# Pavement delivery robot

**Who and why**
- Restaurants and building operators lose staff time carrying takeaway meals to nearby lobbies. They want a wheeled robot that travels outdoors with people and hands over the meal itself.

**Cargo**
- 20 kg and at least 40 litres, with up to four orders kept apart.
- Locked on the way; opens by itself for the customer. The moving door may press a hand at its free edge with at most 50 N.

**Travel**
- 6 km/h, for 6 hours on a charge at an average draw of 150 W.
- Loaded, it drives, stops and parks on 10° slopes, and crosses 20 mm lips at doors and lifts.
- Turns round within a 1.5 m circle.
- Notices people all round, and obstacles ahead from knee height up.

**Size and mass**
- At most 700 mm wide, 900 mm long and 1,150 mm high with the door shut.
- At most 80 kg empty.

**Rough use**
- Year-round rain; cargo space, drives and electrics to IP54.
- 200 N pushed against the front, 300 N leaned on the top, 200 N pushing or pulling on the shut door, 500 N sideways on a wheel at the ground.

**People and recovery**
- Anyone can stop it with one press.
- One person can push it away when its main battery is dead.

**Must mate with**
- Our charging dock: two level contact strips, each 72 x 16 mm, one above the other at 39 mm pitch, centred 237 mm above the floor at the front.

**Volume and cost**
- 100 a year, as a pilot fleet.
- A middle-priced machine. Money tied up in tooling matters more than the last bit of piece price.

## Design

## What the pavement asks for

I size the robot at the brief's limit: 80 kg empty plus 20 kg of food, or 100 kg.

- **Ramp:** 100 × 9.81 × sin 10° = 170 N. On 390 mm tyres that is 170 × 0.195 / 2 = 17 N m a wheel.
- **Starting on the ramp at 1 m/s²:** another 10 N m a wheel.
- **A 20 mm lip at the rear tyres:** the climb takes most of the weight off the front wheels, so about 920 N × 0.086 m = 79 N m for both.
- **Energy:** 150 W × 6 h = 900 Wh.
- **Kerb scrape:** 500 N × 0.195 m = 98 N m, tipping the wheel on its axle.

## Turning in a lift lobby, loading between the wheels

| Choice | Alternative | Why it loses |
|---|---|---|
| Two driven rear wheels, one steered twin wheel in front | Two castors | A 184 mm wheel with 40 mm trail sweeps a 264 mm circle. Two need 528 mm of a 540 mm body and leave no room for chassis walls. The twin sweeps about 300 mm once. |
| | Four driven wheels, skid steered | Scrub is up to 0.7 × 981 × 0.45 / 2 = 155 N m, which takes about 120 N m of wheel torque in all. The ramp takes 33. |
| Hub motors | Geared motors inboard | End to end, two units even as short as the 162 mm steering drive fill 324 of the 334 mm between the walls, and still need jointed shafts to follow the suspension. |
| Top lid | Side door | The wheel arch reaches 455 mm. The lowest 170 mm of the cargo would lie behind it. |
| Bent sheet chassis | Welded tube frame | It needs a welding jig, and straightening before the bearings line up. |

With the front pair turned 90°, the robot pivots about the middle of its rear axle. The farthest point is a front wheel cap, 592 mm away, so the circle is 1.18 m.

## Rear wheels that stay on the ground

Each hub motor gives 15 N m continuously and 40 N m at peak. The ramp exceeds the first and stays well within the second, so long ramps are a heating question. A 30 N m spring-applied brake in each hub holds the 17 N m of the ramp.

Each wheel hangs on a 170 mm trailing arm that swings 9°, which gives 27 mm of travel. The damper acts on a 55 mm lever, so its 149 N/mm spring becomes 149 × (55/170)² = 16 N/mm at the wheel.

The scrape's 98 N m, with the wheel load, bends the axle's hollow 16 mm neck to an estimated 355 MPa. Quenched and tempered 42CrMo4 yields at about 650 in the thick bar that the axle's flange needs. The hub bearings stand 51 mm apart and take 98 / 0.051 = 1.9 kN each. One 20 mm shaft runs through both chassis walls and carries both arms, so no screwed joint on the chassis takes the tilting moment.

## Steering against a kerb

A 20:1 gearbox and a 24:60 gear pair give 50:1, with 13 N m rated and 30 N m peak. At a wheel 101 mm from the kingpin that is 129 N, or 297 N at peak. A box beam carries blows from the kingpin housing to the chassis walls. A pin in an arc slot is the end stop.

## A lid that shuts tight but not hard

The lid turns on a 12 mm shaft, driven by a self-locking worm motor whose clutch slips at 4.5 N m. The lid's weight asks for about 2.6 N m. Together they press (4.5 + 2.6) / 0.345 = 21 N at the lock. A soft lip 34 mm wide fills the seam near the hinge, where the lever is short.

A servo turns a bronze claw whose 14° ramp draws the lid on to its gasket. Pulls on the lid pass from the claw into a steel keeper; the servo's shaft only keeps the claw from tilting.

## Rain through open seams

Sealing every seam of a removable skin would make service slow. The skin therefore only sheds rain. The top plate below it is a gutter with a foam rim and two drain hoses. The cargo case and motors have their own seals, and the cased units must be bought sealed.

## Making a hundred a year

| Pieces | Material | Process and what it asks |
|---|---|---|
| Body shells, skirts, roof, lid | ABS | Vacuum formed, routed, painted; 3 mm walls, fixings bonded on |
| Dark bands | PC | Vacuum formed in smoked sheet |
| Nose, arch cover and lining, wheel liners | ASA | Injection moulded in aluminium tools; slots, wells and bosses need draft |
| Cleats, ribs, posts, bezels, flaps | PA12 | Sintered; no tooling, and they follow the skin's curve |
| Pan, deck, plates, guards | Aluminium 5052-H32 | Laser cut, bent where needed; clinch nuts give threads |
| Arch core, keeper, clamps | Steel S355 | Laser cut, bent where needed, zinc plated |
| Arms, motor shells, covers | Aluminium 6061-T6 | Milled or turned |
| Rear axles, pivot shaft | 42CrMo4 | Turned from quenched and tempered bar |
| Cargo case; liner | HDPE; PP | Rotomoulded, routed to size |
| Lamp lenses | Cast polyurethane | Vacuum cast |

Bought parts include tyres, bearings, motor kits, brakes, dampers, sensors, computer and a 48 V, 20 Ah pack.

## Wires that move

Five wires leave each hub through a 9 mm bore in the axle. They swing in a free half circle of 60 mm radius to a plug on the chassis wall. The stop button's leads twist on the lid's hinge line. Battery, drivers, contactor and fuses ride on one drawer, wired on the bench.

## Building and servicing it

1. Fit the pan with its pivot shaft, then the steering bed with the front wheels, then the deck.
2. Add uprights, electronics tray and top plate.
3. Fit arms, dampers and the finished hub wheels.
4. Slide in the drawer from the tail; lower in the cargo case and liner; fit the lid.
5. Fit roof, arch, shells, nose and skirts.

For service, the tail cover opens the way to the drawer, and the skirts come off with three screws each.

## Checked against the brief

| Target | Verdict |
|---|---|
| 20 kg | To be tested |
| 40 litres, four orders | Met by calculation: the dividers part about 41 of the bin's 45 litres into four cells of about 171 x 126 mm |
| Locked, opens by itself | Met: claw servo and lid motor |
| Door at most 50 N at its free edge | Met by calculation: about 21 N at the lock; the soft seam near the hinge is still to be tested |
| 6 km/h | Just met on paper: the drives' 490°/s is 82 rpm, or 6.0 km/h on 390 mm tyres; to be tested under load |
| 6 h | Met only when new: 960 Wh / 150 W = 6.4 h, but 5.1 h once the pack has aged to 80%; it needs about 1,125 Wh |
| 10° slopes | Torque suffices; how long the motors bear 17 N m against 15 continuous has to be worked out; tipping and heating to be tested |
| 20 mm lips | 79 of 80 N m at 100 kg, so hardly any reserve from a standstill; unless it weighs in lighter, the hubs need more peak torque; to be tested |
| 1.5 m circle | Met: 1.18 m |
| Sensing | To be tested; the low scanner looks out about 300 mm up |
| Width, length, height | Met: 595, 816 with the front wheels turned across, 1,003 mm |
| 80 kg | Planned at 60; adding up the pieces points nearer 70; to be weighed |
| IP54 | To be tested; many bought units, among them both battery packs, drivers, contactor, fuse box, precharge unit, computer, router and steering drive, have no stated rating yet and must be ordered to it |
| 200 N front, 300 N top | To be tested |
| 200 N on the door | The claw sees about 25 MPa from a pull; the whole lid to be tested |
| 500 N on a wheel | Rear axle and pivot shaft hold by calculation, the shaft at √(98² + 85²) N m / 785 mm³ = 165 MPa before the wheel load; the axle clamp is tight, its grip still to be worked out. The front axle's 12 mm journals are tight too, at 500 N × 92 mm / 170 mm³ = 271 MPa. Normalised C45 yields at about 305, and wheel load and notch come on top, so that axle must be quenched and tempered; to be tested |
| One-press stop | Met: red button on the lid |
| Pushed when dead | A key lifts the brakes from a reserve pack, but the front wheels stay geared to their motor and may have to be dragged round corners; to be tested. Not met if they stop turned across: a tiller on the steering column must let one person turn them, and whether the 50:1 gearing yields to it or needs a release is to be tested |
| Dock | Strips sized and placed as given, but 8 mm behind the bumper's foremost edge, and an estimated 2 to 3 mm higher when the loaded rear springs sag; the buyer must say whether the dock allows for both |
| Volume and cost | Not shown: the injection tools for nose, arch and wheel liners must be quoted, and those parts vacuum formed if they cost too much |

The weak spots come from my own choices and stay open:

- **Tipping backward.** Loaded, it tips at an estimated 17°. Starting up a 10° ramp at 1 m/s² feels like 15.6°, so the drivers must keep that limit. Reversing is held to 0.5 m/s, because an emergency stop can lift the nose. On a ramp the reserve is much smaller, so reversing downhill stays barred until tested. Two anti-tip rollers must go behind the rear axle; their reach and height have to be worked out to clear the foot of a 10° ramp, within the 84 mm of length still free. At that height they touch only after about 10° of lean, or 20° on the ramp, past the 17°: they stop a fall, but the front wheels may stay in the air, so weight must also move forward or the rear axle back.
- **One lid for four orders.** A customer can reach the others' food. The buyer has yet to be asked about that; if it won't do, each cell needs its own locked cover. The dividers rise to 480 mm in a bin 513 mm deep; at 240 mm they would part only the lowest 21 litres. They part 4 × 1.715 × 1.265 × 4.8 dm = 41.7 litres, or about 40.7 without the bin's round corners, flute and floor ribs. Their upper halves stand free, so they are 5 mm thick: a meal that leans on one with 10 N bends it by an estimated 11 mm, where 3 mm sheet would give about 50. A small order lies far down, and the tall dividers make it harder to lift out.
- **The arch.** Its 50 x 3 mm steel core relies on clamped legs to carry 300 N. How firmly they hold has to be worked out, and the core thickened if they give.

The model that follows has neither the rollers nor the tiller yet. Release waits for three trials:

1. Draw the rollers and try them, loaded, on a 10° ramp; see whether a lifted nose comes down again.
2. Make the tiller and move a dead robot round a corner, starting with its front wheels turned across.
3. Try lifting a small meal out from between the dividers.

design.py (build123d, millimetres) builds the pieces and their assembly, and ends with product, the parts list, where each made piece names the folder of its shop programs. Part 1 of 6:

FILE: design.py
"""Outdoor delivery robot: two hub motors on trailing arms, a steered twin front wheel and a powered cargo lid.
The origin lies on the floor under the rear axle; the nose points to -y, and +x is the robot's left."""
import math
from functools import cache

from build123d import *


# ---- Axes
REAR_D, REAR_W, REAR_X = 390, 52, 251
FRONT_D, FRONT_W, FRONT_X = 184, 52, 101
AXLE_Z, FRONT_Z, STEER_Y = REAR_D / 2, FRONT_D / 2, -450
PIVOT_Y, BUMP = -170, 9  # trailing arm's pivot and swing
HINGE_Y, HINGE_Z, LID_OPEN = -164, 850, 90  # the open lid stands 25 clear of the arch and of the roof, and ahead of the liner
CLAW_X, LOCK_Y, CLAW_OPEN = -20, 181, 110

# ---- Skin. A row is a level outline: height, half width, nose, tail, front and rear corner radius.
WALL, GAP, FAR = 3, 1, 700
BOND, TAPE = 0.19, 1.1  # thickness of adhesive and of foam tape
END_R, SIDE_R, WAIST_Y = 900, 3500, -148
UPPER = ((350, 267, -566, 228, 122, 90), (460, 260, -555, 224, 122, 89), (570, 250, -539, 219, 123, 88),
         (680, 238, -519, 213, 124, 87), (780, 226, -497, 207, 125, 86), (850, 216, -479, 202, 126, 85))
LOWER = ((108, 226, -530, 210, 104, 80), (120, 248, -544, 220, 118, 88), (138, 261, -553, 226, 123, 90), (165, 268, -559, 229, 125, 91),
         (200, 270, -564, 230, 126, 91), (235, 270, -569, 230, 125, 91), (270, 270, -571, 230, 124, 91), (305, 269, -569, 229, 124, 90),
         (340, 267, -565, 228, 123, 90), (375, 265, -562, 227, 123, 90), (410, 263, -560, 226, 122, 90), (445, 261, -557, 225, 122, 89),
         (480, 258, -553, 224, 122, 89))
VISOR = ((755, 229, -503, 208, 124, 86), (775, 227, -498, 207, 125, 86), (797, 223, -490, 205, 132, 86),
         (816, 220, -481, 203, 140, 86), (830, 217, -473, 201, 146, 86))
ROOF = ((809, 227, -490, 170, 146, 100), (817, 219, -480, 165, 140, 100), (833, 200, -455, 155, 130, 100),
        (847, 172, -415, 140, 118, 95), (859, 130, -345, 120, 100, 85), (870, 85, -260, 100, 70, 62), (875, 40, -180, 80, 32, 30))
LID = ((19, 228, -500, 210, 128, 86), (27, 221, -490, 202, 125, 86), (43, 202, -460, 182, 120, 88), (61, 172, -410, 149, 112, 92),
       (78, 132, -335, 108, 98, 90), (89, 85, -255, 62, 70, 68), (94, 40, -170, 15, 33, 33))  # heights above the belt
BELT_Z, BELT_RISE, SEAM_Y = 775, 2, -375
BELT = Pos(0, 0, BELT_Z - SEAM_Y * math.tan(math.radians(BELT_RISE))) * Rot(BELT_RISE, 0, 0)
BAND_TOP, BAND_H, BAND_R = 816, 26, 16
FASCIA_Z, SEAM_LOW_Y, SKIRT_TOP, SKIRT_RISE, SKIRT_Z = 373, -409, 424, 1.5, 124
REAR_SEAM_Y, LID_SEAM_Y, LID_SEAM_BOW = 171, -139, 30
LIP_W, LIP_LAP, LIP_T, NOTCH_X, CHEEK_LAP = 34, 10, 2, 205, 28  # the soft lip ahead of the lid, and the cheeks behind the arch
CHEEK, CHEEK_R = ((205.5, 829), (222, 807)), 60  # from the roof's edge down to the band
WELL_Y, WELL_Z, WELL_R, WELL_LIP, WELL_X, WELL_COVE = 36, 204, 244, 7, 212, 28
TAIL_Y, TAIL_R, TAIL_X = 208, 60, 172
LINER_SCREWS, AXLE_WAY = ((-120, 250), (110, 245), (110, 150)), (-2, AXLE_Z + 14)  # the middle of the axle's swing
NOSE_Z = 116
NOSE_EDGE = ((-422, FASCIA_Z), (-410, 370), (-399, 361), (-386, 336), (-374, 300), (-361, 252), (-348, 195), (-347, 152), (-353, 130), (-364, NOSE_Z))
SLOT_FLOOR, SLOT_TOP, SLOT_END, SLOT_WALL = 283, 320, -392, (246, -512, 200, 85, 80)
SLOT_RAMP, SLOT_WELL_D = (263, 40), 11.5  # the slot runs out in a ramp, in which the screw lies sunk: where it ends, and its angle
BUMPER_Z, APRON_Y, APRON_X = 191, -380, 192
BUMPER_BEVEL = ((264, 278, -579, 230, 131, 91), (292, 259, -553, 230, 114, 91))
NOSE_SCREW_X, NOSE_SCREW_Z = 244, 301
BAR_L, BAR_W, BAR_T, BAR_PITCH, BAR_Z, POCKET, POCKET_Y = 72, 16, 10, 39, 237, (84, 62), -553
BAR_SCREW_X, BAR_BOSS, BAR_THREAD = 22, 8, 8.5
FLAP, FLAP_X, FLAP_Z = (104, 50), 159, 241
FLAP_SCREW_X, FLAP_SCREW_Z, FLAP_WELL_D, FLAP_MAGNET_Y = 135, 230, 13, -525.75
LAMP_X, LAMP_W, LAMP_Z, LAMP_H, STRIP_H = 180, 108, 338, 24, 7.5
LAMP_SEAT = Location(Plane((170, -508, 353), (math.cos(math.radians(27)), math.sin(math.radians(27)), 0),
                           (math.sin(math.radians(27)), -math.cos(math.radians(27)), 0)))  # the lamp board's face
LAMP_BOARD, LAMP_SCREW_X, LAMP_PANE, LAMP_END, PCB = (92, 28), 41, 1.6, -481, 1.6
CAMERA_WINDOW, CAMERA_Z, SIDE_CAMERA_Z, LENS_D = (48, 32, 9), 737, 498, 14
CAMERA_Y, SIDE_CAMERA_X, CAMERA_EAR = -492, 243, 18.5  # the cameras' seats and screws
DEPTH_WINDOW, DEPTH_Z = (92, 18), 787
DISH = ((-490.5, 49, 777.5, 11), (-502, 66, 776, 14))  # round the window: y, half width, sill and corner radius
DEPTH_Y, DEPTH_SHELF, DEPTH_SCREW_X = -481, 774, 22.5
SCANNER_Y, SCANNER_Z, SCANNER_BODY = -535, 283, (46, 46, 38)
SCREEN_WINDOW, SCREEN_Z, SCREEN_Y = (176, 116, 8), 660, 201
POD_X, POD_Y, POD_D, POD_FOOT, POD_BLEND, POD_TOP, BUTTON_D, BUTTON_L = 170, 48, 50, 60, 8, 867, 22, 32
POWER_Y, POWER_Z, POWER_SPIGOT = -313, 869, 34
VENT_SLOT, VENT_SLOT_AT = (24, 3.2), (-235, 173)
POD_SCREW_Y, LID_POSTS, ROOF_POSTS = 29, ((0, -65), (-POD_X, POD_Y), (0, 130)), ((0, -390), (140, -255), (-140, -255))
DOME_PAD, CROWN_PAD = 16, 52  # half the width of a post's pad; the front one spans the lid's flat crown

# ---- Arch. A row is an upright outline: y, half width, top, corner radius.
ARCH = ((-385, 218, 936, 114), (-340, 222, 943, 112), (-295, 224, 945, 108), (-245, 226, 943, 108), (-195, 227, 938, 108))
LINING = ((-385, 217, 929, 85), (-340, 198, 910, 66), (-295, 192, 905, 60), (-245, 199, 909, 66), (-195, 220, 927, 85))
LEG_R, LEG_Z, CROWN_R, ARCH_BLEND = 520, 735, 800, 6
ARCH_REAR, ARCH_TOP_FRONT, ARCH_TOP_REAR = -204, -364, -226
LIDAR_Y, LIDAR_D, LIDAR_TOP, LIDAR_CAP, COLLAR_Z, COLLAR_BORE = -295, 103, 1003, 21, 947, 106
ARCH_SCREWS = [(x, LIDAR_Y + y) for x in (64, -64) for y in (42, -42)]
ARCH_JOINT_Z, LINING_Z, LIDAR_Z, LIDAR_PIN, LIDAR_SCREW = 922, 808, 923.5, 40, 25
LIDAR_LEAD = (208, LIDAR_Y + 36)
CORE_W, CORE_LEG, CORE_Z, CORE_BOSS_X, CORE_SCREW_Z = 50, 34, 914, 85, (742, 764)

# ---- Chassis, all under the skin
SHEET, BEND_R, THIN, THIN_R = 3, 4, 2, 2
PAN_X, PAN_Z, PAN_FRONT, HORN_Y, PAN_REAR = 170, 118, -290, -470, 205
DECK_X, DECK_Z, DECK_FRONT, DECK_REAR, WING_X, WING_REAR = 207, 277, -499, 165, 253, -222
BED_Z, BED_T, BED_R, BED_FRONT, BED_SCREWS = 200, 4, 6, -520, ((-450, 226), (-405, 226), (-330, 226))
DECK_TOP, BED_TOP = DECK_Z + SHEET, BED_Z + BED_T
BEAM, BEAM_WALL, BEAM_PLATE_T = (314, 100, 30), 3, 6  # the box section that carries the kingpin
BEAM_SCREW_X, BEAM_SCREW_Y = 147, (-466, -439, -412)
DRAWER_X, DRAWER_Y, DRAINS = 137, (-286, 198), ((152, -250), (-152, -250))  # the power plate draws out through the tail
GUIDE_X, GUIDE_Y = 90, -278
GUIDE_D, GUIDE_HEAD, GUIDE_H = 12, 22, 9
HATCH_SCREWS = [(s * 128, 188) for s in (1, -1)]
TONGUE_X, RELEASE_Y, RELEASE_Z, CORD_TIE = 115, 202, 308, (-102, 176)  # the deck roofs the drawer and carries both hand releases
DECK_SCREWS = [(s * 196, y) for s in (1, -1) for y in (-440, -90)]
POST, POST_X, POST_Y, TOP_Z = 20, 196, (LIDAR_Y, 110), 800  # uprights and top plate
TOP = TOP_Z + SHEET
TOP_PLATE, TOP_NOTCH_X = (214, -479, 190, 128, 78), 203
GUARD_Y, GUARD_X, GUARD_Z, GUARD_TOP, GUARD_SCREWS = (-371, -222), (239, 246), SKIRT_Z + 2, 206, ((-276, 175), (-236, 175))
SILL_X, SILL_SCREWS = (142, 210), [(152, y) for y in (-205, -20, 150)]
RIB_Z, RIB_DEPTH, TRAY_Z, TRAY_SCREW_Z = (500, 650), 17, (430, 716), (445, 690)
CLEAT_X, CLEAT_Y, PEG_X, PEG_Y, PEG_D = 230, (-325, -285), 62, -451, 8
SKIRT_SEATS = [*((CLEAT_X, y, DECK_TOP) for y in CLEAT_Y), (CLEAT_X, sum(CLEAT_Y) / 2, GUARD_Z + THIN)]
FOOT_X, FOOT_END, FOOT_NOTCH = 58, STEER_Y + 12, 38  # the scanner bracket's foot roofs the steering stop's slot
BRACKET_Y, BRACKET_X, BRACKET_FOOT_Y, SHELL_SCREW_Z, CLEAT_T, LEAD_Z = -503, 46, -481, 340, 7, 336
TAIL_SCREWS = [(s * 153, z) for s in (1, -1) for z in (145, 240)]
TAIL_TOP, TAIL_CLEAT_X, TAIL_CLEAT_Z = 453, 40, 440
TAIL_LAMP, SONAR, FAN_AT, SPEAKER_AT = (120, 415), (90, 200), (-60, 335), (70, 335)
GROMMETS, GROMMET_D, GROMMET_R = ((130, -350), (-130, -350)), 28, 7
GROMMET_BORES = ((4, 6, 5, 3), (4, 4, 4))  # each lead through the deck is gripped in a bore of its own
BOOT_AT, BOOT_D, BOOT_L, BOOT_WALL, BOOT_TAIL = (0, AXLE_WAY[1]), 56, 48, 2, 8.2
BOOT_FOLDS = ((27, 5), (28, 9), (20, 12), (23, 16), (14, 19), (17, 23), (8.5, 26))  # radius and depth
HUB_SOCKET, HUB_PLUG, HUB_PLUG_AT, LOOP_R = (26, 40, 26), (20, 35), (-128, 215), 60  # each hub's lead swings in a free loop
RAIL_Y, RAIL_Z, RAIL_X, RAIL_H, WEB_T, SHELF_Y = (-398, -148), 400, 228, 28, 4, (-356, -224)  # the frame behind each skirt
STAY_Y, STAY_X, STAY_FOOT, STAY_SCREW_X = (-357, -180), (150, 206), 15, (158, POST_X)
LOOM_Y, LOOM_D, LEAD_D, GNSS_AT = -250, 12, 4, (-95, -360)  # each lead through the top plate has a grommet that grips it
LOOM_X = {"stop A": 118, "lid angle": 60, "pack": 40, "lid motor": -40, "power": -60, "antenna": GNSS_AT[0], "stop B": -118}
DAM_X, DAM_Y, DAM_W, DAM_H = 170, (-425, -219), 10, 6
EDGE_ROWS, EDGE_T, EDGE_LAP = ((222, -486, 204, 135, 86), (223, -491, 206, 125, 86)), 4, 6  # the skin's front and rear outline at the edge seal
SPOUT_AT, SPOUT_D, SPOUT_L, HOSE_D, HOSE_X, HOSE_BENDS = (184, -245), 8, 22, 11, 218, (760, 670)  # the gutter's drains
CLINCH_HOLE = {3: 4.2, 4: 5.4, 5: 6.4, 6: 8.7}
INSERT_HOLE = {4: 5, 5: 6}
CLEAR = {3: 3.4, 4: 4.5, 5: 5.5, 6: 6.6, 8: 9}
PITCH = {3: 0.5, 4: 0.7, 5: 0.8, 6: 1, 8: 1.25}

# ---- Suspension
ARM_X, ARM_T, ARM_H, ARM_BOSS, PILOT_D, PILOT_L = 188, 28, 36, 56, 13, 8
PIVOT_D, CUP_D, CUP_W, CONE_W, SHIELD_T = 20, 42, 12, 15, 0.3  # taper roller bearing 32004 X to ISO 355
PIVOT_TUBE, PIVOT_CAP_D, PIVOT_CAP_T, PIVOT_SPIGOT, SINK_D = (24, 21), 28, 2.5, 3, 18
LEVER_Y, DAMPER_Y, DAMPER_Z, LEVER_T, EYE_D = -166, -294, 250, 10, 12
SPRING_D, SPRING_WIRE, SPRING_L, SPRING_FREE, SPRING_COILS, SPRING_SEAT = 33, 6, 62, 64.5, 4.5, 24  # 149 N/mm, 16 at the wheel
STROKE, STROKE_SPARE = 15, 1.5  # the rubber stops end the travel before the damper does
STOP_D, STOP_L, STOP_REACH, BUFFER_D, BUFFER_L, BUFFER_AT = 18, 32, 110, 30, 35, (190, -22)
CLAMP_T, CLAMP_SCREW, BAR_D, BAR_TAP, FORK_W, FORK_PIN = 8, 17, 20, 26, 22, 8
BUSH_D = 10  # the fork pin turns in a wrapped bush to ISO 3547, which is pressed into an H7 seat

# ---- Hub motor and rear wheel; z runs outward from the tyre's middle
AXLE_D, AXLE_FLAT, AXLE_END, AXLE_BORE, AXLE_MID_D, AXLE_SLOT = 17, 7, -77, 9, 22, (13, 10)
AXLE_NECK, AXLE_NECK_Z, WAVE_T = 16, -48.5, 0.8
SNOUT_D, SNOUT_END, SNOUT_MOUTH = 13, -112, 11  # the axle carries its wires through the chassis wall
FLANGE_D, FLANGE_Z, WEB_Z, CARRIER_SCREW_R = 46, (2, 9), (9, 13), 17
STATOR_D, STATOR_BORE, STACK, SLOTS, MAGNETS, MAGNET_D = 170, 120, (-14, 11), 45, 40, 185
SHELL_D, SHELL_Z, SHELL_FLANGE_D, COVER_SCREW_R, RIM_SCREW_R = 206, (-22, 31), 236, 98, 111
WAIST_D, WAIST_Z = 196, (3, 17)  # the shell is thick only where it is tapped
COVER_T, SPIGOT, BOSS_D, BOSS_IN, BOSS_OUT, SEAL_D, SEAL_W = 4, 6, 50, 7, 12, 32, 5
RING_D, RING_SCREW_R, BRAKE_D, BRAKE_T, BRAKE_SCREW_R, HEAD_AT = 80, 34, 130, 9, 44, (8, 40)
BRAKE_PLATE, BRAKE_GAP, ROTOR_D, ROTOR_T, SPLINES = 2.5, 0.3, 112, 3, 24
TRACK_R, TRACK_T = (39, 46), 1  # the encoder's magnetic track lies outside the ring's screws
HEAD_Z = WEB_Z[0] - 5
BEAD_D, RIM_T, RIM_W, RIM_FLARE = 305, 2, 16, 8  # 16 inch rim, ISO 5775
DISC_D, DISC_RIM_Z, DISC_Z, DISC_FLAT_R, DISC_T, DISC_SCREW_R, TREADS = 334, 28, 46, 131, 1.5, 124, 100
DISC_CUP_D, DISC_CUP_H, DISC_CUP_FLOOR = 12.5, 5.5, 1.5

# ---- Steering and front wheels
COLUMN, COLUMN_Z, COLUMN_SCREW_Z = (50, 44), (69, 176), (132, 166)
HOUSING_D, HOUSING_Z = 76, (178, 240)
HOUSING_FLANGE_D, HOUSING_BODY_D, HOUSING_SCREW_R = 96, 60, 40
KINGPIN_D, KINGPIN_Z, GEAR_BORE, KEY = 25, (124, 268), 20, 6
HOLDER_D, HOLDER_SPIGOT, HOLDER_TOP = 10, 5, DECK_TOP - 1.5  # keeps the encoder's magnet clear of the steel
MODULE, GEAR_TEETH, PINION_TEETH, BACKLASH, GEAR_Z, GEAR_W = 1.5, 60, 24, 0.1, 244, 12
GEAR_HOLE_R, GEAR_HOLE_D = 28, 19  # lightening
PINION_Y = STEER_Y + MODULE * (GEAR_TEETH + PINION_TEETH) / 2
GEARBOX, GEARBOX_PILOT, GEARBOX_SCREW_R, GEARBOX_SHAFT, STOP_PIN_R = 60, 40, 26, 14, 32
DRIVE_PLATE, DRIVE_HOLE, DRIVE_SET, DRIVE_Z = (110, 72), 64, 1.5, DECK_TOP + SHEET
DRIVE_SCREWS = [(s * 45, PINION_Y + t * 22) for s in (1, -1) for t in (1, -1)]
SHAFT_OUT, SHAFT_COLLAR = 35, 5  # from the gearbox's face
HUB_D, HUB_W, CAP_D, CAP_H, CAP_SCREW_R, COLLAR_D, COLLAR_BOSS = 140, 44, 142, 19, 34, 48, (68, 10)
FRONT_AXLE_D, JOURNAL_D, TYRE_SEAT, HUB_POCKETS = 20, 12, 132, (48, 25, 36)

# ---- Cargo box, lid and lock
# The bins stand upright, and the liner lifts straight out behind the open lid
CASE, CASE_Y, CASE_R, CASE_WALL, CASE_EDGE, CASE_PLAY = (366, 276), 20, 45, 3, 6, 2
CASE_DROP = 2  # the case's rim lies this far under the top plate's face
CASE_SCREWS = [(x, CASE_Y + y) for x in (110, -110) for y in (90, -90)]
LINER_PLAY, LINER_TOP, LINER_RIB, LINER_GRIP, LINER_FLUTE = 6, 802, 7, (8, 90, 20), (12, 15)
DIVIDER_H, DIVIDER_T, DIVIDER_ROOT = 480, 5, 1 / 2
GASKET, GASKET_T, LID_Z, LID_PLATE, LID_FRONT = (-5, 7), 8, 808.1, (205, -400, 190, 100, 76), CASE_Y - CASE[1] / 2 - 1
GASKET_WALL, GASKET_FOOT, GASKET_LIP, GASKET_SHUT = 1.2, 2, 10, 5.5  # the gasket's bulb, foot and lip, and its height under the locked lid
SHAFT_D, NECK_X, NECK_T, NECK_SCREW_Y = 12, 68, 10, (-88, -58)
BLOCK_X, BLOCK_T, BLOCK_W, BLOCK_SCREW = (56, 22, -56), 12, 40, 14
LID_MOTOR_SCREWS, WORM_DROP = ((6, -24), (-6, -24)), 22  # from the hinge axis
ENCODER_X, ENCODER_T, ENCODER_EAR = 28, 10, 5  # the lid's angle encoder
SHUT_AT, SHUT_L, CORD_EYE, CORD_ARM = (35, 178), 30, (-78, 167), 14
KEEPER_T, KEEPER_Y, KEEPER_X, KEEPER_SCREW_Y = 5, (160, 191), 90, 172
LID_STOP, LID_STOP_AT = (10, 5), (52, KEEPER_SCREW_Y)  # two buffers keep a load on the lid off the switch and the claw
EAR_Y, EAR_Z, EAR_BOSS, EAR_SEAT = 191, 778, 14, 5  # the rear shell's screws in the keeper's ears
KEEPER_Z, LOCK_SPACER, SERVO_H, LOCK_PLAY = TOP_Z - KEEPER_T, 7, 29, 0.1
CLAW_R, CLAW_T, RAMP_Y, RAMP_ANGLE = 16.5, 4, 3, 14  # the ramp draws the lid down by up to 3
CLAW_Z, SERVO_Z = KEEPER_Z - LOCK_PLAY - CLAW_T, KEEPER_Z - LOCK_SPACER
SERVO_SCREW_X, STRIKER_D, STRIKER_THREAD = (CLAW_X - 23, CLAW_X - 35), 17, 7.5

# ---- Electrics: size, and place on the power plate (x, y) or on the tray (x, z)
BATTERY, BATTERY_Y, BATTERY_EAR, PACK_SOCKET = (260, 204, 56), -164, (66, 110), (42, 43)
DRIVER, DRIVER_AT = (76, 118, 34), ((84, 28), (-84, 28), (0, 28))
CONTACTOR, CONTACTOR_AT, FUSE_BOX, FUSE_AT = (44, 60, 52), (16, 152), (72, 60, 28), (-52, 152)
PRECHARGE, PRECHARGE_AT, UNIT_EAR = (36, 60, 28), (66, 152), 7
COMPUTER, COMPUTER_AT = (160, 120, 52), (85, 635)
ROUTER, ROUTER_AT = (100, 74, 26), (-100, 660)
CONVERTER, CONVERTER_AT = (74, 74, 32), ((50, 485), (140, 485))
BOARD, BOARD_AT, BOARD_SCREWS, STANDOFF = (130, 90), (-93, 535), (118, 78), 10
HOOD_X, HOOD_Y, HOOD_DEPTH, HOOD_WALL, HOOD_RIM, HOOD_EAR, COMB_T = 70, (-62, 50), 42, 2.5, 6, 5, 8  # the room round the controller
PLUG_ROW, LEAD_DEPTH = 36, (24, 34)  # the controller's plugs stand in a lower and an upper row, each at its x
LOWER_PLUGS = {"supply": -48, "brakes": -32, "contactor": -14, "precharge": -1, "drive bus": 14, "lamps": 33, "fan": 48}
UPPER_PLUGS = {"lock": -42, "lid motor": -20, "stop": 2, "power": 20, "lid angle": 32, "computer bus": 45}
PLUG_LEADS = {"lamps": (-7, 0, 7), "lock": (-4, 4), "stop": (-6, 6)}  # plugs with more than one lead
IMU, IMU_AT, RESERVE, RESERVE_AT = (44, 32, 14), (120, -420), (80, 72, 42), (-120, -419)  # on the deck


# ======== Outlines and bodies that several pieces share
BASE = (Align.CENTER, Align.CENTER, Align.MIN)
HANG = (Align.CENTER, Align.CENTER, Align.MAX)
UP, DOWN, LEFT, RIGHT, FORE, AFT = (0, 0, 1), (0, 0, -1), (1, 0, 0), (-1, 0, 0), (0, -1, 0), (0, 1, 0)
SIDES = (1, -1)


def at(point, way=UP, x=None):
    return Location(Plane(origin=point, x_dir=x, z_dir=way))


def polar(r, angle):
    return r * math.cos(math.radians(angle)), r * math.sin(math.radians(angle))


def ring_of(r, count, start=0):
    return [polar(r, start + k * 360 / count) for k in range(count)]


def block(xs, ys, zs):
    return Solid.make_box(xs[1] - xs[0], ys[1] - ys[0], zs[1] - zs[0], Plane((xs[0], ys[0], zs[0])))


def outline(*points, blend=fillet):
    """A closed outline; a third number is that corner's radius, or its chamfer."""
    with BuildSketch() as sketch:
        Polygon(*[p[:2] for p in points])
        for p in points:
            if len(p) > 2:
                blend(sketch.vertices().sort_by_distance((*p[:2], 0))[0], p[2])
    face = sketch.face()
    return face if face.normal_at().Z > 0 else -face


def turned(*points):
    """A lathe profile of (radius, z); a third number chamfers that corner."""
    return outline(*points, blend=chamfer)


def strip(path, t=SHEET, r=BEND_R):
    """The section of a bent sheet along its middle line."""
    with BuildSketch() as sketch:
        with BuildLine():
            FilletPolyline(*path, radius=r + t / 2)
        trace(line_width=t)
    return sketch.sketch


def tapped(d, depth):
    """A blind thread down from z = 0, with its core drilled three pitches deeper."""
    down = Plane((0, 0, 0), z_dir=DOWN)
    return Solid.make_cylinder(d / 2, depth, down).fuse(Solid.make_cylinder((d - PITCH[d]) / 2, depth + 3 * PITCH[d], down))


def tangents(a, ra, b, rb, r, side):
    """Where a corner of radius r touches the arcs about a and b from inside."""
    span, way = (b - a).length, (b - a).normalized()
    run = ((ra - r) ** 2 - (rb - r) ** 2 + span ** 2) / (2 * span)
    centre = a + way * run + Vector(-way.Y, way.X) * side * math.sqrt((ra - r) ** 2 - run ** 2)
    return a + (centre - a) * (ra / (ra - r)), b + (centre - b) * (rb / (rb - r))


def arcs(points, radii):
    with BuildLine() as line:
        for a, b, r in zip(points, points[1:], radii):
            RadiusArc(a, b, -r) if r else Line(a, b)
    return Wire(line.edges())


def plan(w, nose, tail, front_r, rear_r, inset=0):
    """A level outline of the body: bowed nose, flanks and tail, and four round corners."""
    flank = Vector(w - SIDE_R, WAIST_Y)
    a, b = tangents(Vector(0, nose + END_R), END_R - inset, flank, SIDE_R - inset, front_r - inset, 1)
    d, c = tangents(Vector(0, tail - END_R), END_R - inset, flank, SIDE_R - inset, rear_r - inset, -1)
    points = [a, b, c, d, *(Vector(-p.X, p.Y) for p in (d, c, b, a)), a]
    return arcs(points, [r - inset for r in (front_r, SIDE_R, rear_r, END_R, rear_r, SIDE_R, front_r, END_R)])


def leaning(rows, column):
    """Each row with the angle at which that column grows along the rows."""
    pairs = [(rows[max(k - 1, 0)], rows[min(k + 1, len(rows) - 1)]) for k in range(len(rows))]
    return [(row, math.atan2(b[column] - a[column], b[0] - a[0])) for row, (a, b) in zip(rows, pairs)]


@cache
def body(rows, inset=0):
    """The solid through level outlines, or the one that lies inset under its surface."""
    return Solid.make_loft([Pos(0, 0, row[0] + inset * math.sin(lean)) * plan(*row[1:], inset * math.cos(lean))
                            for row, lean in leaning(rows, 1)])


@cache
def bow(rows, inset=0):
    """The solid under the arch's upright outlines: two legs, two shoulders and a crown."""
    sections = []
    for (y, w, top, r), lean in leaning(rows, 2):
        t = inset / math.cos(lean)
        a, b = tangents(Vector(w - LEG_R, LEG_Z), LEG_R - t, Vector(0, top - CROWN_R), CROWN_R - t, r - t, 1)
        foot = Vector(w - t, LEG_Z)
        points = [foot, a, b, *(Vector(-p.X, p.Y) for p in (b, a, foot)), foot]
        sections.append(Plane.XZ.offset(-y) * arcs(points, [LEG_R - t, r - t, CROWN_R - t, r - t, LEG_R - t, 0]))
    return Solid.make_loft(sections)


def make_mirrored(left):
    """The right-hand piece of a pair."""
    with BuildPart() as right:
        add(left)
        mirror(about=Plane.YZ, mode=Mode.REPLACE)
    return right.part


def belt(y):
    return BELT_Z + (y - SEAM_Y) * math.tan(math.radians(BELT_RISE))


def seam(z):
    return SEAM_Y + (SEAM_LOW_Y - SEAM_Y) * (BELT_Z - z) / (BELT_Z - FASCIA_Z)


def skirt_top(y):
    return SKIRT_TOP + (y - SEAM_LOW_Y) * math.tan(math.radians(SKIRT_RISE))


def wheel_arch(r):
    """The rear wheel's opening, seen from the side."""
    return outline((WELL_Y - r, PAN_Z - 40), (2 * TAIL_Y, PAN_Z - 40), (2 * TAIL_Y, WELL_Z + r), (WELL_Y - r, WELL_Z + r, r))


def nose_side(shift=0):
    """The nose, seen from the side."""
    edge = [(y + shift, z) for y, z in NOSE_EDGE]
    with BuildSketch() as sketch:
        with BuildLine():
            Spline(*edge)
            Polyline(edge[-1], (-FAR, NOSE_Z), (-FAR, FASCIA_Z), edge[0])
        make_face()
    return sketch.face()


def lid_plan(shift=0):
    """All that lies behind the roof's bowed rear edge, seen from above."""
    w, ear = LID[0][1], LID_SEAM_Y - LID_SEAM_BOW + shift
    with BuildSketch() as sketch:
        with BuildLine():
            ThreePointArc((-w, ear), (0, LID_SEAM_Y + shift), (w, ear))
            Polyline((w, ear), (w, FAR), (-w, FAR), (-w, ear))
        make_face()
    return sketch.face()


def lamp_windows(grow=0):
    """A headlamp's thin upper strip and its broad, notched lower one, seen from the front."""
    x0, x1, top, notch = LAMP_X - LAMP_W / 2 - grow, LAMP_X + LAMP_W / 2 + grow, LAMP_Z + LAMP_H + grow, 4.5
    left, right = x0 + 2 * grow, x1 - 2 * grow
    lower = outline((x0, LAMP_Z - grow, 7), (x1, LAMP_Z - grow, 7), (x1, top), (right - 9, top), (right - 12, top - notch),
                    (left + 19, top - notch), (left + 15, top), (x0, top))
    upper = outline((x0, FASCIA_Z - STRIP_H - grow, 2), (x1, FASCIA_Z - STRIP_H - grow, 2), (x1, FASCIA_Z + 5), (x0, FASCIA_Z + 5))
    return [lower, upper]


@cache
def nose_body(inset=0):
    """The solid nose with its slot, undercut, pocket and recesses, or the room inset under it."""
    x, (run, rise) = SLOT_RAMP[0] - inset * math.tan(math.radians(SLOT_RAMP[1] / 2)), polar(40, SLOT_RAMP[1])
    with BuildSketch() as ramps:
        add(outline((x, SLOT_END + inset), (x - run, SLOT_END + inset - rise), (x - run, 0), (x, 0)))
        mirror(about=Plane.YZ)
    with BuildPart() as slot:
        with BuildSketch(Plane.YZ):
            Polygon((-FAR, SLOT_FLOOR - 8 - inset), (SLOT_END + inset, SLOT_FLOOR - inset),
                    (SLOT_END + inset, SLOT_TOP + inset), (-FAR, SLOT_TOP + 4 + inset))
        extrude(amount=FAR, both=True)
        with BuildSketch():
            add(Face(plan(*SLOT_WALL, inset)))
        extrude(amount=FAR, dir=UP, mode=Mode.SUBTRACT)
        extrude(ramps.sketch, amount=FAR, dir=UP, mode=Mode.SUBTRACT)
        with Locations(*[at((s * NOSE_SCREW_X, SLOT_END + inset, NOSE_SCREW_Z), FORE) for s in SIDES]):
            Cone(SLOT_WELL_D / 2 + inset, SLOT_WELL_D / 2 + inset + 1, 60, align=BASE)
        add(block((-FAR, FAR), (-FAR, SLOT_END + inset), (SLOT_FLOOR - 17, SLOT_FLOOR + 3)) - body(BUMPER_BEVEL, inset))
    with BuildPart() as recesses:
        with BuildSketch(Plane.XZ.offset(-POCKET_Y + 17)):
            with Locations(*[(s * FLAP_X, FLAP_Z) for s in SIDES]):
                RectangleRounded(FLAP[0] + 2 * inset, FLAP[1] + 2 * inset, 5 + inset)
        extrude(amount=-70, taper=1)
        add(body(LOWER, WALL + inset), mode=Mode.SUBTRACT)
    with BuildPart() as nose:
        add(body(LOWER, inset))
        add([slot.part, recesses.part], mode=Mode.SUBTRACT)
        with BuildSketch(Plane.YZ):
            add(outline((-FAR, BUMPER_Z + 8 + inset), (APRON_Y + inset, BUMPER_Z + inset, 14 + inset), (APRON_Y + inset, 0), (-FAR, 0)))
        extrude(amount=FAR, both=True, mode=Mode.SUBTRACT)
        with BuildSketch(Plane.XZ.offset(-POCKET_Y - inset)):
            with Locations((0, BAR_Z)):
                RectangleRounded(POCKET[0] + 2 * inset, POCKET[1] + 2 * inset, 6 + inset)
        extrude(amount=25, taper=-5, mode=Mode.SUBTRACT)
        with Locations(*[at((s * FLAP_SCREW_X, BED_FRONT - WALL + inset, FLAP_SCREW_Z), FORE) for s in SIDES]):
            Cone(FLAP_WELL_D / 2 + inset, FLAP_WELL_D / 2 + inset + 0.8, 45, align=BASE, mode=Mode.SUBTRACT)
    return nose.part


@cache
def wheel_well(grow=0):
    """The room that the left rear wheel stands in, coved into the narrow lower body."""
    inner, x = TAIL_X - 12, WELL_X - grow
    with BuildPart() as well:
        with BuildSketch(Plane.YZ.offset(REAR_X + 23)):
            add(wheel_arch(WELL_R + 1 + grow))
        extrude(amount=inner - REAR_X - 23, taper=3)
        with BuildSketch():
            add(outline((0, -FAR), (x, -FAR), (x, TAIL_Y - grow, TAIL_R - grow), (0, TAIL_Y - grow)))
        extrude(amount=FAR, mode=Mode.SUBTRACT)
        coves = [e for e in well.edges() if inner + 1 < e.center().X < x + 0.01 and e.center().Y < TAIL_Y and e.center().Z > PAN_Z
                 and (e.center().Y < 0 or e.center().Z > WELL_Z + WELL_R - 10)]
        fillet(coves, WELL_COVE + grow)
    return well.part


@cache
def arch_span(inset=0):
    """All that lies between the arch's front and rear faces."""
    low, high = BELT_Z - 10, COLLAR_Z + 5
    with BuildPart() as span:
        with BuildSketch(Plane.YZ):
            with BuildLine():
                front = RadiusArc((SEAM_Y + inset, low), (ARCH_TOP_FRONT + inset, high), 2400)
                rear = RadiusArc((ARCH_REAR - inset, low), (ARCH_TOP_REAR - inset, high), -950)
                Line(front @ 0, rear @ 0)
                Line(front @ 1, rear @ 1)
            make_face()
        extrude(amount=FAR, both=True)
    return span.part


@cache
def arch_body(inset=0):
    """The solid under the arch, blended into its front and rear faces."""
    with BuildPart() as arch:
        add(bow(ARCH, inset))
        add(arch_span(inset), mode=Mode.INTERSECT)
        ends = arch.faces().sort_by(Axis.Y)
        fillet([e for face in (ends[0], ends[-1]) for e in face.edges() if e.center().Z > BELT_Z], ARCH_BLEND - inset)
    return arch.part


def roof_notch():
    """Where the arch's left leg passes the roof, seen from above."""
    with BuildSketch() as sketch:
        with BuildLine():
            edge = ThreePointArc((202, SEAM_Y - GAP / 2), (179, LIDAR_Y), (NOTCH_X, ARCH_REAR))
            Polyline(edge @ 1, (NOTCH_X, LID_SEAM_Y), (FAR, LID_SEAM_Y), (FAR, SEAM_Y - GAP / 2), edge @ 0)
        make_face()
    return sketch.face()


# ======== Formed shells
def make_front_shell():
    with BuildPart() as shell:
        add(body(UPPER))
        with BuildSketch(Plane.YZ):
            Polygon((-FAR, FASCIA_Z + GAP), (SEAM_LOW_Y, FASCIA_Z + GAP), (SEAM_Y, BELT_Z), (-FAR, BELT_Z))
        extrude(amount=FAR, both=True, mode=Mode.INTERSECT)
        add(body(UPPER, WALL), mode=Mode.SUBTRACT)
        with BuildSketch(Plane.XZ):
            with Locations((0, CAMERA_Z)):
                RectangleRounded(*CAMERA_WINDOW)
        extrude(amount=FAR, mode=Mode.SUBTRACT)
    return shell.part


def flank_outline():
    """The side shell, seen from the side."""
    low, y0, y1 = skirt_top(SEAM_LOW_Y) + GAP, seam(SKIRT_TOP) + GAP, REAR_SEAM_Y - GAP
    with BuildSketch(Plane.YZ) as flank:
        add(outline((y0, low), (-112, skirt_top(-112) + GAP, 30), (-80, low - 20), (y1, low - 20), (y1, belt(y1)), (SEAM_Y + GAP, BELT_Z)))
        add(wheel_arch(WELL_R + WELL_LIP + GAP / 2), mode=Mode.SUBTRACT)
        with Locations((WAIST_Y, SIDE_CAMERA_Z)):
            RectangleRounded(*CAMERA_WINDOW, mode=Mode.SUBTRACT)
    return flank.sketch.face()


def skirt_outline():
    """The maintenance panel between the nose and the wheel, with its vent slot."""
    with BuildSketch(Plane.YZ) as skirt:
        add(outline((SEAM_LOW_Y + GAP, SKIRT_Z), (0, SKIRT_Z), (0, SKIRT_TOP - 19), (-81.5, SKIRT_TOP - 19),
                    (-112.3, skirt_top(-112), 29), (seam(SKIRT_TOP) + GAP, SKIRT_TOP), (SEAM_LOW_Y + GAP, FASCIA_Z)))
        add([nose_side(1.5 * GAP), wheel_arch(WELL_R + WELL_LIP + GAP / 2)], mode=Mode.SUBTRACT)
        fillet(vertices().group_by(Axis.Y)[0].sort_by(Axis.X)[-1], 22)
        with Locations(VENT_SLOT_AT):
            SlotOverall(*VENT_SLOT, mode=Mode.SUBTRACT)
    return skirt.sketch.face()


def roof_outline():
    with BuildSketch(Plane.XY.offset(BAND_TOP + GAP)) as roof:
        add(outline((-FAR, -FAR), (FAR, -FAR), (FAR, ARCH_REAR), (NOTCH_X, LID_SEAM_Y - GAP), (0, 0), (-NOTCH_X, LID_SEAM_Y - GAP), (-FAR, ARCH_REAR)))
        add([lid_plan(), roof_notch(), roof_notch().mirror(Plane.YZ)], mode=Mode.SUBTRACT)
        with Locations((0, POWER_Y)):
            Circle(POWER_SPIGOT / 2 + 0.4, mode=Mode.SUBTRACT)
    return roof.sketch.face()


def lid_outline():
    """Drawn on the belt plane."""
    with BuildSketch(Plane.XY.offset(BAND_H + GAP)) as lid:
        add(lid_plan(LIP_W))
        with Locations((POD_X, POD_Y)):
            Circle(POD_FOOT / 2 + 0.4, mode=Mode.SUBTRACT)
    return lid.sketch.face()


def make_panel(rows, trim, way):
    """The wall of a body, trimmed to an outline that is seen along way."""
    with BuildPart() as panel:
        add(body(rows))
        extrude(trim, amount=FAR, dir=way, mode=Mode.INTERSECT)
        add(body(rows, WALL), mode=Mode.SUBTRACT)
    return panel.part


def make_side_shell():
    return make_panel(UPPER, flank_outline(), LEFT)


def make_skirt():
    return make_panel(LOWER, skirt_outline(), LEFT)


def make_roof():
    return make_panel(ROOF, roof_outline(), UP)


def make_lid():
    return make_panel(LID, lid_outline(), UP)


def over_band(face):
    """All that stands on an outline above the side bands."""
    return BELT * Solid.extrude(Pos(0, 0, BAND_H + GAP) * face, (0, 0, FAR))


def make_hinge_lip():
    """Bonded under the lid's front edge. It shuts the seam against the roof, and gives way to a finger."""
    with BuildPart() as rebates:
        add(over_band(lid_plan(LIP_W)) - BELT * body(LID, WALL))
        add((BELT * body(LID, LIP_T)) - BELT * Solid.extrude(lid_plan(LIP_W - WALL), (0, 0, FAR)))
    with BuildPart() as lip:
        add(BELT * body(LID))
        add(over_band(Face.make_rect(FAR, FAR)) - over_band(lid_plan(LIP_W + LIP_LAP)), mode=Mode.INTERSECT)
        extrude(lid_plan(), amount=2 * FAR, dir=UP, mode=Mode.INTERSECT)
        add(BELT * body(LID, WALL + LIP_T), mode=Mode.SUBTRACT)
        add(rebates.part, mode=Mode.SUBTRACT)
    return lip.part


def cheek_patch():
    return block((NOTCH_X - CHEEK_LAP, NOTCH_X - GAP), (ARCH_REAR + GAP, LID_SEAM_Y - LID_SEAM_BOW), (BAND_TOP, 2 * FAR))


def make_cheek():
    """Taped under the roof's edge behind the arch; it carries the roof's curve on to the side band."""
    with BuildPart() as cheek:
        with BuildSketch(Plane.XZ.offset(-LID_SEAM_Y)):
            with BuildLine():
                crown = RadiusArc(*CHEEK, CHEEK_R)
                Polyline(crown @ 1, (CHEEK[0][0], CHEEK[1][1]), crown @ 0)
            make_face()
        extrude(amount=LID_SEAM_Y - ARCH_REAR - GAP, dir=FORE)
        add(body(ROOF, WALL + TAPE) & block((NOTCH_X - CHEEK_LAP, NOTCH_X + 2), (ARCH_REAR + GAP, LID_SEAM_Y), (BAND_TOP, 2 * FAR)))
        add(BELT * body(LID, WALL), mode=Mode.SUBTRACT)
        add(over_band(Face.make_rect(FAR, FAR)), mode=Mode.INTERSECT)
        extrude(lid_plan(), amount=2 * FAR, dir=UP, mode=Mode.SUBTRACT)
    return cheek.part


def make_rear_shell():
    with BuildPart() as shell:
        add(body(UPPER))
        add(block((-FAR, FAR), (REAR_SEAM_Y, FAR), (WELL_Z + WELL_R + WELL_LIP + GAP / 2, belt(REAR_SEAM_Y))), mode=Mode.INTERSECT)
        add(body(UPPER, WALL), mode=Mode.SUBTRACT)
        with BuildSketch(Plane.XZ):
            with Locations((0, SCREEN_Z)):
                RectangleRounded(*SCREEN_WINDOW)
            with Locations(*[(s * KEEPER_X, EAR_Z) for s in SIDES]):
                Circle(EAR_BOSS / 2 + 0.4)
        extrude(amount=-FAR, mode=Mode.SUBTRACT)
    return shell.part


@cache
def visor(inset=0):
    """The solid under the front band, with the dish round the depth camera's window, which runs out upward."""
    with BuildPart() as dish:
        for y, w, sill, r in DISH:
            with BuildSketch(Plane((0, y + inset, DEPTH_Z), LEFT, (0, *polar(1, 178)))):
                x, low = w + inset / 3, sill - DEPTH_Z - 2 * inset / 3
                add(outline((-x, low, r + inset), (x, low, r + inset), (x + 3, BAND_H), (-x - 3, BAND_H)))
        loft()
    return (body(VISOR, inset) - dish.part).solid()


def band_side(grow=0):
    """The front band, seen from the side."""
    y, z = SEAM_Y - GAP / 2 + grow, BAND_TOP + grow
    return Plane.YZ * outline((-FAR, BELT_Z + BOND), (y, BELT_Z + BOND), (y, z, BAND_R + grow), (-FAR, z))


def make_front_band():
    with BuildPart() as band:
        add(visor())
        extrude(band_side(), amount=FAR, both=True, mode=Mode.INTERSECT)
        add(visor(WALL), mode=Mode.SUBTRACT)
        with BuildSketch(Plane.XZ):
            with Locations((0, DEPTH_Z)):
                SlotOverall(*DEPTH_WINDOW)
        extrude(amount=FAR, mode=Mode.SUBTRACT)
    return band.part


def make_band_corner():
    """The blend from the roof into the arch, round the front band's corner; it is bonded behind the band."""
    end, run = SEAM_Y - GAP / 2, BAND_R - 6
    with BuildPart() as corner:
        add(body(VISOR))
        add(block((0, FAR), (end - run, end), (BAND_TOP - run, BAND_TOP)), mode=Mode.INTERSECT)
        add([Solid.extrude(band_side(BOND), (FAR, 0, 0)) - body(VISOR, WALL + BOND), body(VISOR, WALL + 2)], mode=Mode.SUBTRACT)
        add(body(VISOR, WALL + BOND) & block((0, FAR), (-FAR, 0), (0, TOP + EDGE_T + 0.2)), mode=Mode.SUBTRACT)  # the edge seal's room
    return corner.part


def make_band(xs, ys):
    """A length of the dark band behind the arch, drawn on the belt plane. Each comes off with the shell under it."""
    with BuildPart() as band:
        add(BELT.inverse() * body(UPPER))
        add(block(xs, ys, (GAP / 2, BAND_H)), mode=Mode.INTERSECT)
        add(BELT.inverse() * body(UPPER, WALL), mode=Mode.SUBTRACT)
    return band.part


def make_side_band():
    return make_band((0, FAR), (ARCH_REAR + GAP / 2, REAR_SEAM_Y - GAP))


def make_rear_band():
    return make_band((-FAR, FAR), (REAR_SEAM_Y, FAR))


# ======== Mouldings
def make_nose():
    """Lamp fascia, scanner slot, bumper and apron in one."""
    with BuildPart() as nose:
        add(nose_body())
        with BuildSketch(Plane.YZ):
            add(nose_side())
        extrude(amount=FAR, both=True, mode=Mode.INTERSECT)
        add(nose_body(WALL), mode=Mode.SUBTRACT)
        with BuildSketch(Plane.XZ.offset(-HORN_Y)):  # lamp windows
            add(lamp_windows())
            mirror(about=Plane.YZ)
        extrude(amount=FAR, mode=Mode.SUBTRACT)
        with BuildSketch():  # room for the steering unit
            half = [(51, STEER_Y - 52, 30), (54, APRON_Y - 20), (PAN_X - 4, APRON_Y - 20), (PAN_X - 3, APRON_Y - 3), (APRON_X, APRON_Y - 3), (APRON_X, 0)]
            add(outline(*half, *[(-p[0], *p[1:]) for p in half[::-1]]))
        extrude(amount=BED_Z + 2, mode=Mode.SUBTRACT)
        w = SCANNER_BODY[0] / 2 + 2
        with BuildSketch(Plane.XY.offset(SCANNER_Z - 1.5)):  # room for the scanner
            Polygon((-w, SCANNER_Y - w + 1), (w, SCANNER_Y - w + 1), (w + 2, HORN_Y), (-w - 2, HORN_Y))
        extrude(amount=SLOT_TOP - SCANNER_Z + 9.5, dir=UP, mode=Mode.SUBTRACT)
        with Locations(*[at((s * x, y, z), FORE) for s in SIDES for x, y, z in
                         ((NOSE_SCREW_X, SLOT_END, NOSE_SCREW_Z), (FLAP_SCREW_X, BED_FRONT, FLAP_SCREW_Z))]):
            Hole(CLEAR[5] / 2, WALL + 1)
        with Locations(*[at((s * BAR_SCREW_X, POCKET_Y, BAR_Z + t * BAR_PITCH / 2), FORE) for s in SIDES for t in SIDES]):
            Hole(BAR_BOSS / 2 + 0.25, WALL + 1)
    return nose.part


def liner_outline():
    """The wheel liner with the axle's way, seen from the side."""
    with BuildSketch(Plane.YZ.offset(TAIL_X)) as liner:
        add(wheel_arch(WELL_R + WELL_LIP))
        add(outline((-FAR, 0), (FAR, 0), (FAR, SKIRT_Z), (-FAR, SKIRT_Z)), mode=Mode.SUBTRACT)
        with Locations(AXLE_WAY):
            SlotOverall(62, 24, rotation=90, mode=Mode.SUBTRACT)
    return liner.sketch.face()


def make_wheel_liner():
    with BuildPart() as room:
        add(body(LOWER, WALL))
        add(wheel_well(WALL), mode=Mode.SUBTRACT)
    with BuildPart() as liner:
        add(body(LOWER))
        extrude(liner_outline(), amount=FAR, dir=LEFT, mode=Mode.INTERSECT)
        add(wheel_well(), mode=Mode.SUBTRACT)
        add(room.part, mode=Mode.SUBTRACT)
        with Locations(*[at((WELL_X, y, z), LEFT) for y, z in LINER_SCREWS]):
            Hole(CLEAR[5] / 2, WALL + 1)
    return liner.part


def make_arch_cover():
    with BuildPart() as bosses:  # for the inserts
        with Locations(*[(x, y, ARCH_JOINT_Z) for x, y in ARCH_SCREWS], *[(s * CORE_BOSS_X, LIDAR_Y, CORE_Z + SHEET / 2) for s in SIDES]):
            Cone(4.5, 5.1, 34, align=BASE)
            Cone(2.4, 1.9, 34, align=BASE, mode=Mode.SUBTRACT)
            Hole(INSERT_HOLE[4] / 2, 8.5)
    with BuildPart() as room:
        add(arch_body(WALL))
        add(bosses.part, mode=Mode.SUBTRACT)
        with Locations((0, LIDAR_Y, COLLAR_Z - WALL)):
            Cone(COLLAR_BORE / 2 + 9, COLLAR_BORE / 2 + 2, 9, align=HANG)
    with BuildPart() as cover:
        add(arch_body())
        with Locations((0, LIDAR_Y, COLLAR_Z - 9)):
            Cone(COLLAR_BORE / 2 + 10.5, COLLAR_BORE / 2 + 3.5, 9, align=BASE)
        add([room.part, bow(LINING)], mode=Mode.SUBTRACT)
        with BuildSketch(Plane.YZ):
            Polygon((-FAR, 0), (0, 0), (0, belt(0) + GAP / 2), (-FAR, belt(-FAR) + GAP / 2))
        extrude(amount=FAR, both=True, mode=Mode.SUBTRACT)
        with Locations((0, LIDAR_Y, COLLAR_Z - 12)):
            Cone(COLLAR_BORE / 2 + 0.4, COLLAR_BORE / 2, 13, align=BASE, mode=Mode.SUBTRACT)
    return cover.part

@cache
def lining_body(grow=0):
    """The arch's opening with the four screw wells that rise from it."""
    with BuildPart() as opening:
        add(bow(LINING, -grow))
        with Locations(*[(x, y, ARCH_JOINT_Z - WALL + grow) for x, y in ARCH_SCREWS]):
            Cone(4.8 + grow, 4.3 + grow, 25, align=HANG)
    return opening.part


def make_arch_lining():
    with BuildPart() as lining:
        add(lining_body(WALL))
        add(arch_span(WALL + 0.3), mode=Mode.INTERSECT)
        add([lining_body(), block((-FAR, FAR), (-FAR, 0), (0, LINING_Z))], mode=Mode.SUBTRACT)
        with Locations(*[(x, y, ARCH_JOINT_Z) for x, y in ARCH_SCREWS]):
            Hole(CLEAR[4] / 2, WALL + 1)
    return lining.part


# ======== Printed fittings of the skin
def make_flap():
    """Hides a nose screw; a magnet in its plug clings to the screw's head."""
    with BuildPart() as flap:
        add(body(LOWER))
        with BuildSketch(Plane.XZ):
            with Locations((FLAP_X, FLAP_Z)):
                RectangleRounded(FLAP[0] - 3.4, FLAP[1] - 3.4, 4)
            with Locations((FLAP_X - FLAP[0] / 2, FLAP_Z - 2)):
                RectangleRounded(9, 22, 2, mode=Mode.SUBTRACT)
        extrude(amount=FAR, mode=Mode.INTERSECT)
        add(body(LOWER, WALL - 0.3), mode=Mode.SUBTRACT)
        with Locations(at((FLAP_SCREW_X, FLAP_MAGNET_Y - 1, FLAP_SCREW_Z), FORE)):
            plug = Cylinder(FLAP_WELL_D / 2 - 0.5, 45, align=BASE, mode=Mode.PRIVATE)
        add(plug & body(LOWER, 1))
        with Locations(at((FLAP_SCREW_X, FLAP_MAGNET_Y, FLAP_SCREW_Z), FORE)):
            Hole(4.1, 3)
    return flap.part


def make_lamp_lens():
    xs, zs = (LAMP_X - LAMP_W / 2 - 5, FAR), (LAMP_Z - 5, FASCIA_Z)
    with BuildPart() as fascia:
        add(block((0, FAR), (-FAR, 0), (0, FAR)))
        with BuildSketch(Plane.XZ):
            add(lamp_windows(-0.3))
        extrude(amount=FAR, mode=Mode.SUBTRACT)
        add(body(LOWER, WALL + 0.1), mode=Mode.SUBTRACT)
    with BuildPart() as room:
        with BuildSketch(Plane(LAMP_SEAT * Pos(-LAMP_X, -LAMP_SEAT.position.Z))):  # thin panes let the light through; their core draws along the posts
            add(lamp_windows(-0.3 - LAMP_PANE))
        extrude(amount=FAR)
        add(block((0, FAR), (-FAR, HORN_Y), (0, FASCIA_Z - LAMP_PANE)) & body(LOWER, LAMP_PANE), mode=Mode.INTERSECT)
        add(body(LOWER, WALL + 2))
        with Locations(*[LAMP_SEAT * Pos(s * LAMP_SCREW_X, 0, 0) for s in SIDES]):  # board posts
            Cylinder(3.5, 30, align=BASE, mode=Mode.SUBTRACT)
    with BuildPart() as lens:
        add(body(LOWER))
        add(block(xs, (-FAR, LAMP_END), zs), mode=Mode.INTERSECT)
        add([fascia.part, room.part], mode=Mode.SUBTRACT)
        with Locations(*[LAMP_SEAT * Pos(s * LAMP_SCREW_X, 0, 0) for s in SIDES]):
            Hole(1.15, 9)
    return lens.part


def make_camera_mount():
    """The front camera's bezel, the depth camera's shelf and hood, and two pegs that hook the shell into the top plate."""
    w = PEG_X + 7
    with BuildPart() as hood:
        with BuildSketch(Plane.XZ.offset(-DEPTH_Y)):
            with Locations((0, DEPTH_Z)):
                SlotOverall(DEPTH_WINDOW[0] + 9, DEPTH_WINDOW[1] + 9)
                SlotOverall(DEPTH_WINDOW[0] - 6, DEPTH_WINDOW[1], mode=Mode.SUBTRACT)
        extrude(amount=30)
        add(visor(WALL + 0.6), mode=Mode.INTERSECT)
    with BuildPart() as mount:
        add(block((-32, 32), (-FAR, CAMERA_Y), (CAMERA_Z - 22, DEPTH_SHELF - 4)))
        add(block((-w, w), (-FAR, DEPTH_Y + 24), (DEPTH_SHELF - 4, DEPTH_SHELF)))
        add(block((-w, w), (-FAR, CAMERA_Y), (DEPTH_SHELF - 16, DEPTH_SHELF)))
        with BuildSketch(*[Plane.YZ.offset(s * PEG_X) for s in SIDES]):
            Polygon((-FAR, DEPTH_SHELF - 16), (PEG_Y - 12, DEPTH_SHELF - 16), (PEG_Y + 7, DEPTH_SHELF), (PEG_Y + 7, TOP_Z - 0.5), (PEG_Y - 7, TOP_Z - 0.5),
                    (DEPTH_Y, DEPTH_SHELF), (-FAR, DEPTH_SHELF))
        extrude(amount=7, both=True)
        with Locations(*[(s * PEG_X, PEG_Y, TOP_Z - 0.5) for s in SIDES]):
            Cylinder(PEG_D / 2, SHEET + 0.5, align=BASE)
            with Locations((0, 0, SHEET + 0.5)):
                Cone(PEG_D / 2, PEG_D / 2 - 1.5, 2, align=BASE)
        add(body(UPPER, WALL + BOND), mode=Mode.INTERSECT)
        add(hood.part)
        with BuildSketch(Plane.XZ.offset(-CAMERA_Y)):
            with Locations((0, CAMERA_Z)):
                RectangleRounded(*[v - 0.8 for v in CAMERA_WINDOW])
        add(extrude(amount=40, mode=Mode.PRIVATE) & body(UPPER, 0.5))
        with Locations(at((0, CAMERA_Y, CAMERA_Z), FORE)):
            Hole(LENS_D / 2 + 0.1, 30)
            with Locations((0, 0, 8)):
                Cone(LENS_D / 2 + 0.1, LENS_D / 2 + 9, 12, align=BASE, mode=Mode.SUBTRACT)
        with Locations(*[at((s * CAMERA_EAR, CAMERA_Y, CAMERA_Z), FORE) for s in SIDES]):
            Hole(1.15, 8)
        with Locations(*[(s * DEPTH_SCREW_X, DEPTH_Y + 12, DEPTH_SHELF) for s in SIDES]):
            Hole(CLEAR[3] / 2, 5)
    return mount.part


def make_camera_bezel():
    """For either flank; drawn on the left one."""
    with BuildPart() as bezel:
        add(body(UPPER, WALL + BOND))
        with BuildSketch(Plane.YZ.offset(SIDE_CAMERA_X + 6)):
            with Locations((WAIST_Y, SIDE_CAMERA_Z)):
                RectangleRounded(*[v + 12 for v in CAMERA_WINDOW[:2]], 12)
        extrude(amount=30, mode=Mode.INTERSECT)
        with BuildSketch(Plane.YZ.offset(SIDE_CAMERA_X)):
            with Locations((WAIST_Y, SIDE_CAMERA_Z)):
                RectangleRounded(*[v - 0.8 for v in CAMERA_WINDOW])
        add(extrude(amount=40, mode=Mode.PRIVATE) & body(UPPER, 0.5))
        with Locations(at((SIDE_CAMERA_X, WAIST_Y, SIDE_CAMERA_Z), LEFT)):
            Hole(LENS_D / 2 + 0.1, 30)
            with Locations((0, 0, 8)):
                Cone(LENS_D / 2 + 0.1, LENS_D / 2 + 9, 12, align=BASE, mode=Mode.SUBTRACT)
        with Locations(*[at((SIDE_CAMERA_X, WAIST_Y + s * CAMERA_EAR, SIDE_CAMERA_Z), LEFT) for s in SIDES]):
            Hole(1.15, 8)
    return bezel.part


def make_screen_bezel():
    w, h, r = SCREEN_WINDOW
    with BuildPart() as bezel:
        add(body(UPPER, WALL + BOND))
        with BuildSketch(Plane.XZ.offset(-SCREEN_Y)):
            with Locations((0, SCREEN_Z)):
                RectangleRounded(w + 10, h + 10, r + 5)
        extrude(amount=-30, mode=Mode.INTERSECT)
        add(body(UPPER, WALL + 2.5), mode=Mode.SUBTRACT)
        with BuildSketch(Plane.XZ.offset(-SCREEN_Y)):
            with Locations((0, SCREEN_Z)):
                RectangleRounded(w - 0.8, h - 0.8, r)
        add(extrude(amount=-30, mode=Mode.PRIVATE) & body(UPPER, 0.5))
        with BuildSketch(Plane.XZ.offset(-SCREEN_Y)):
            with Locations((0, SCREEN_Z)):
                RectangleRounded(w - 9, h - 9, r - 4)
        extrude(amount=-30, mode=Mode.SUBTRACT)
    return bezel.part
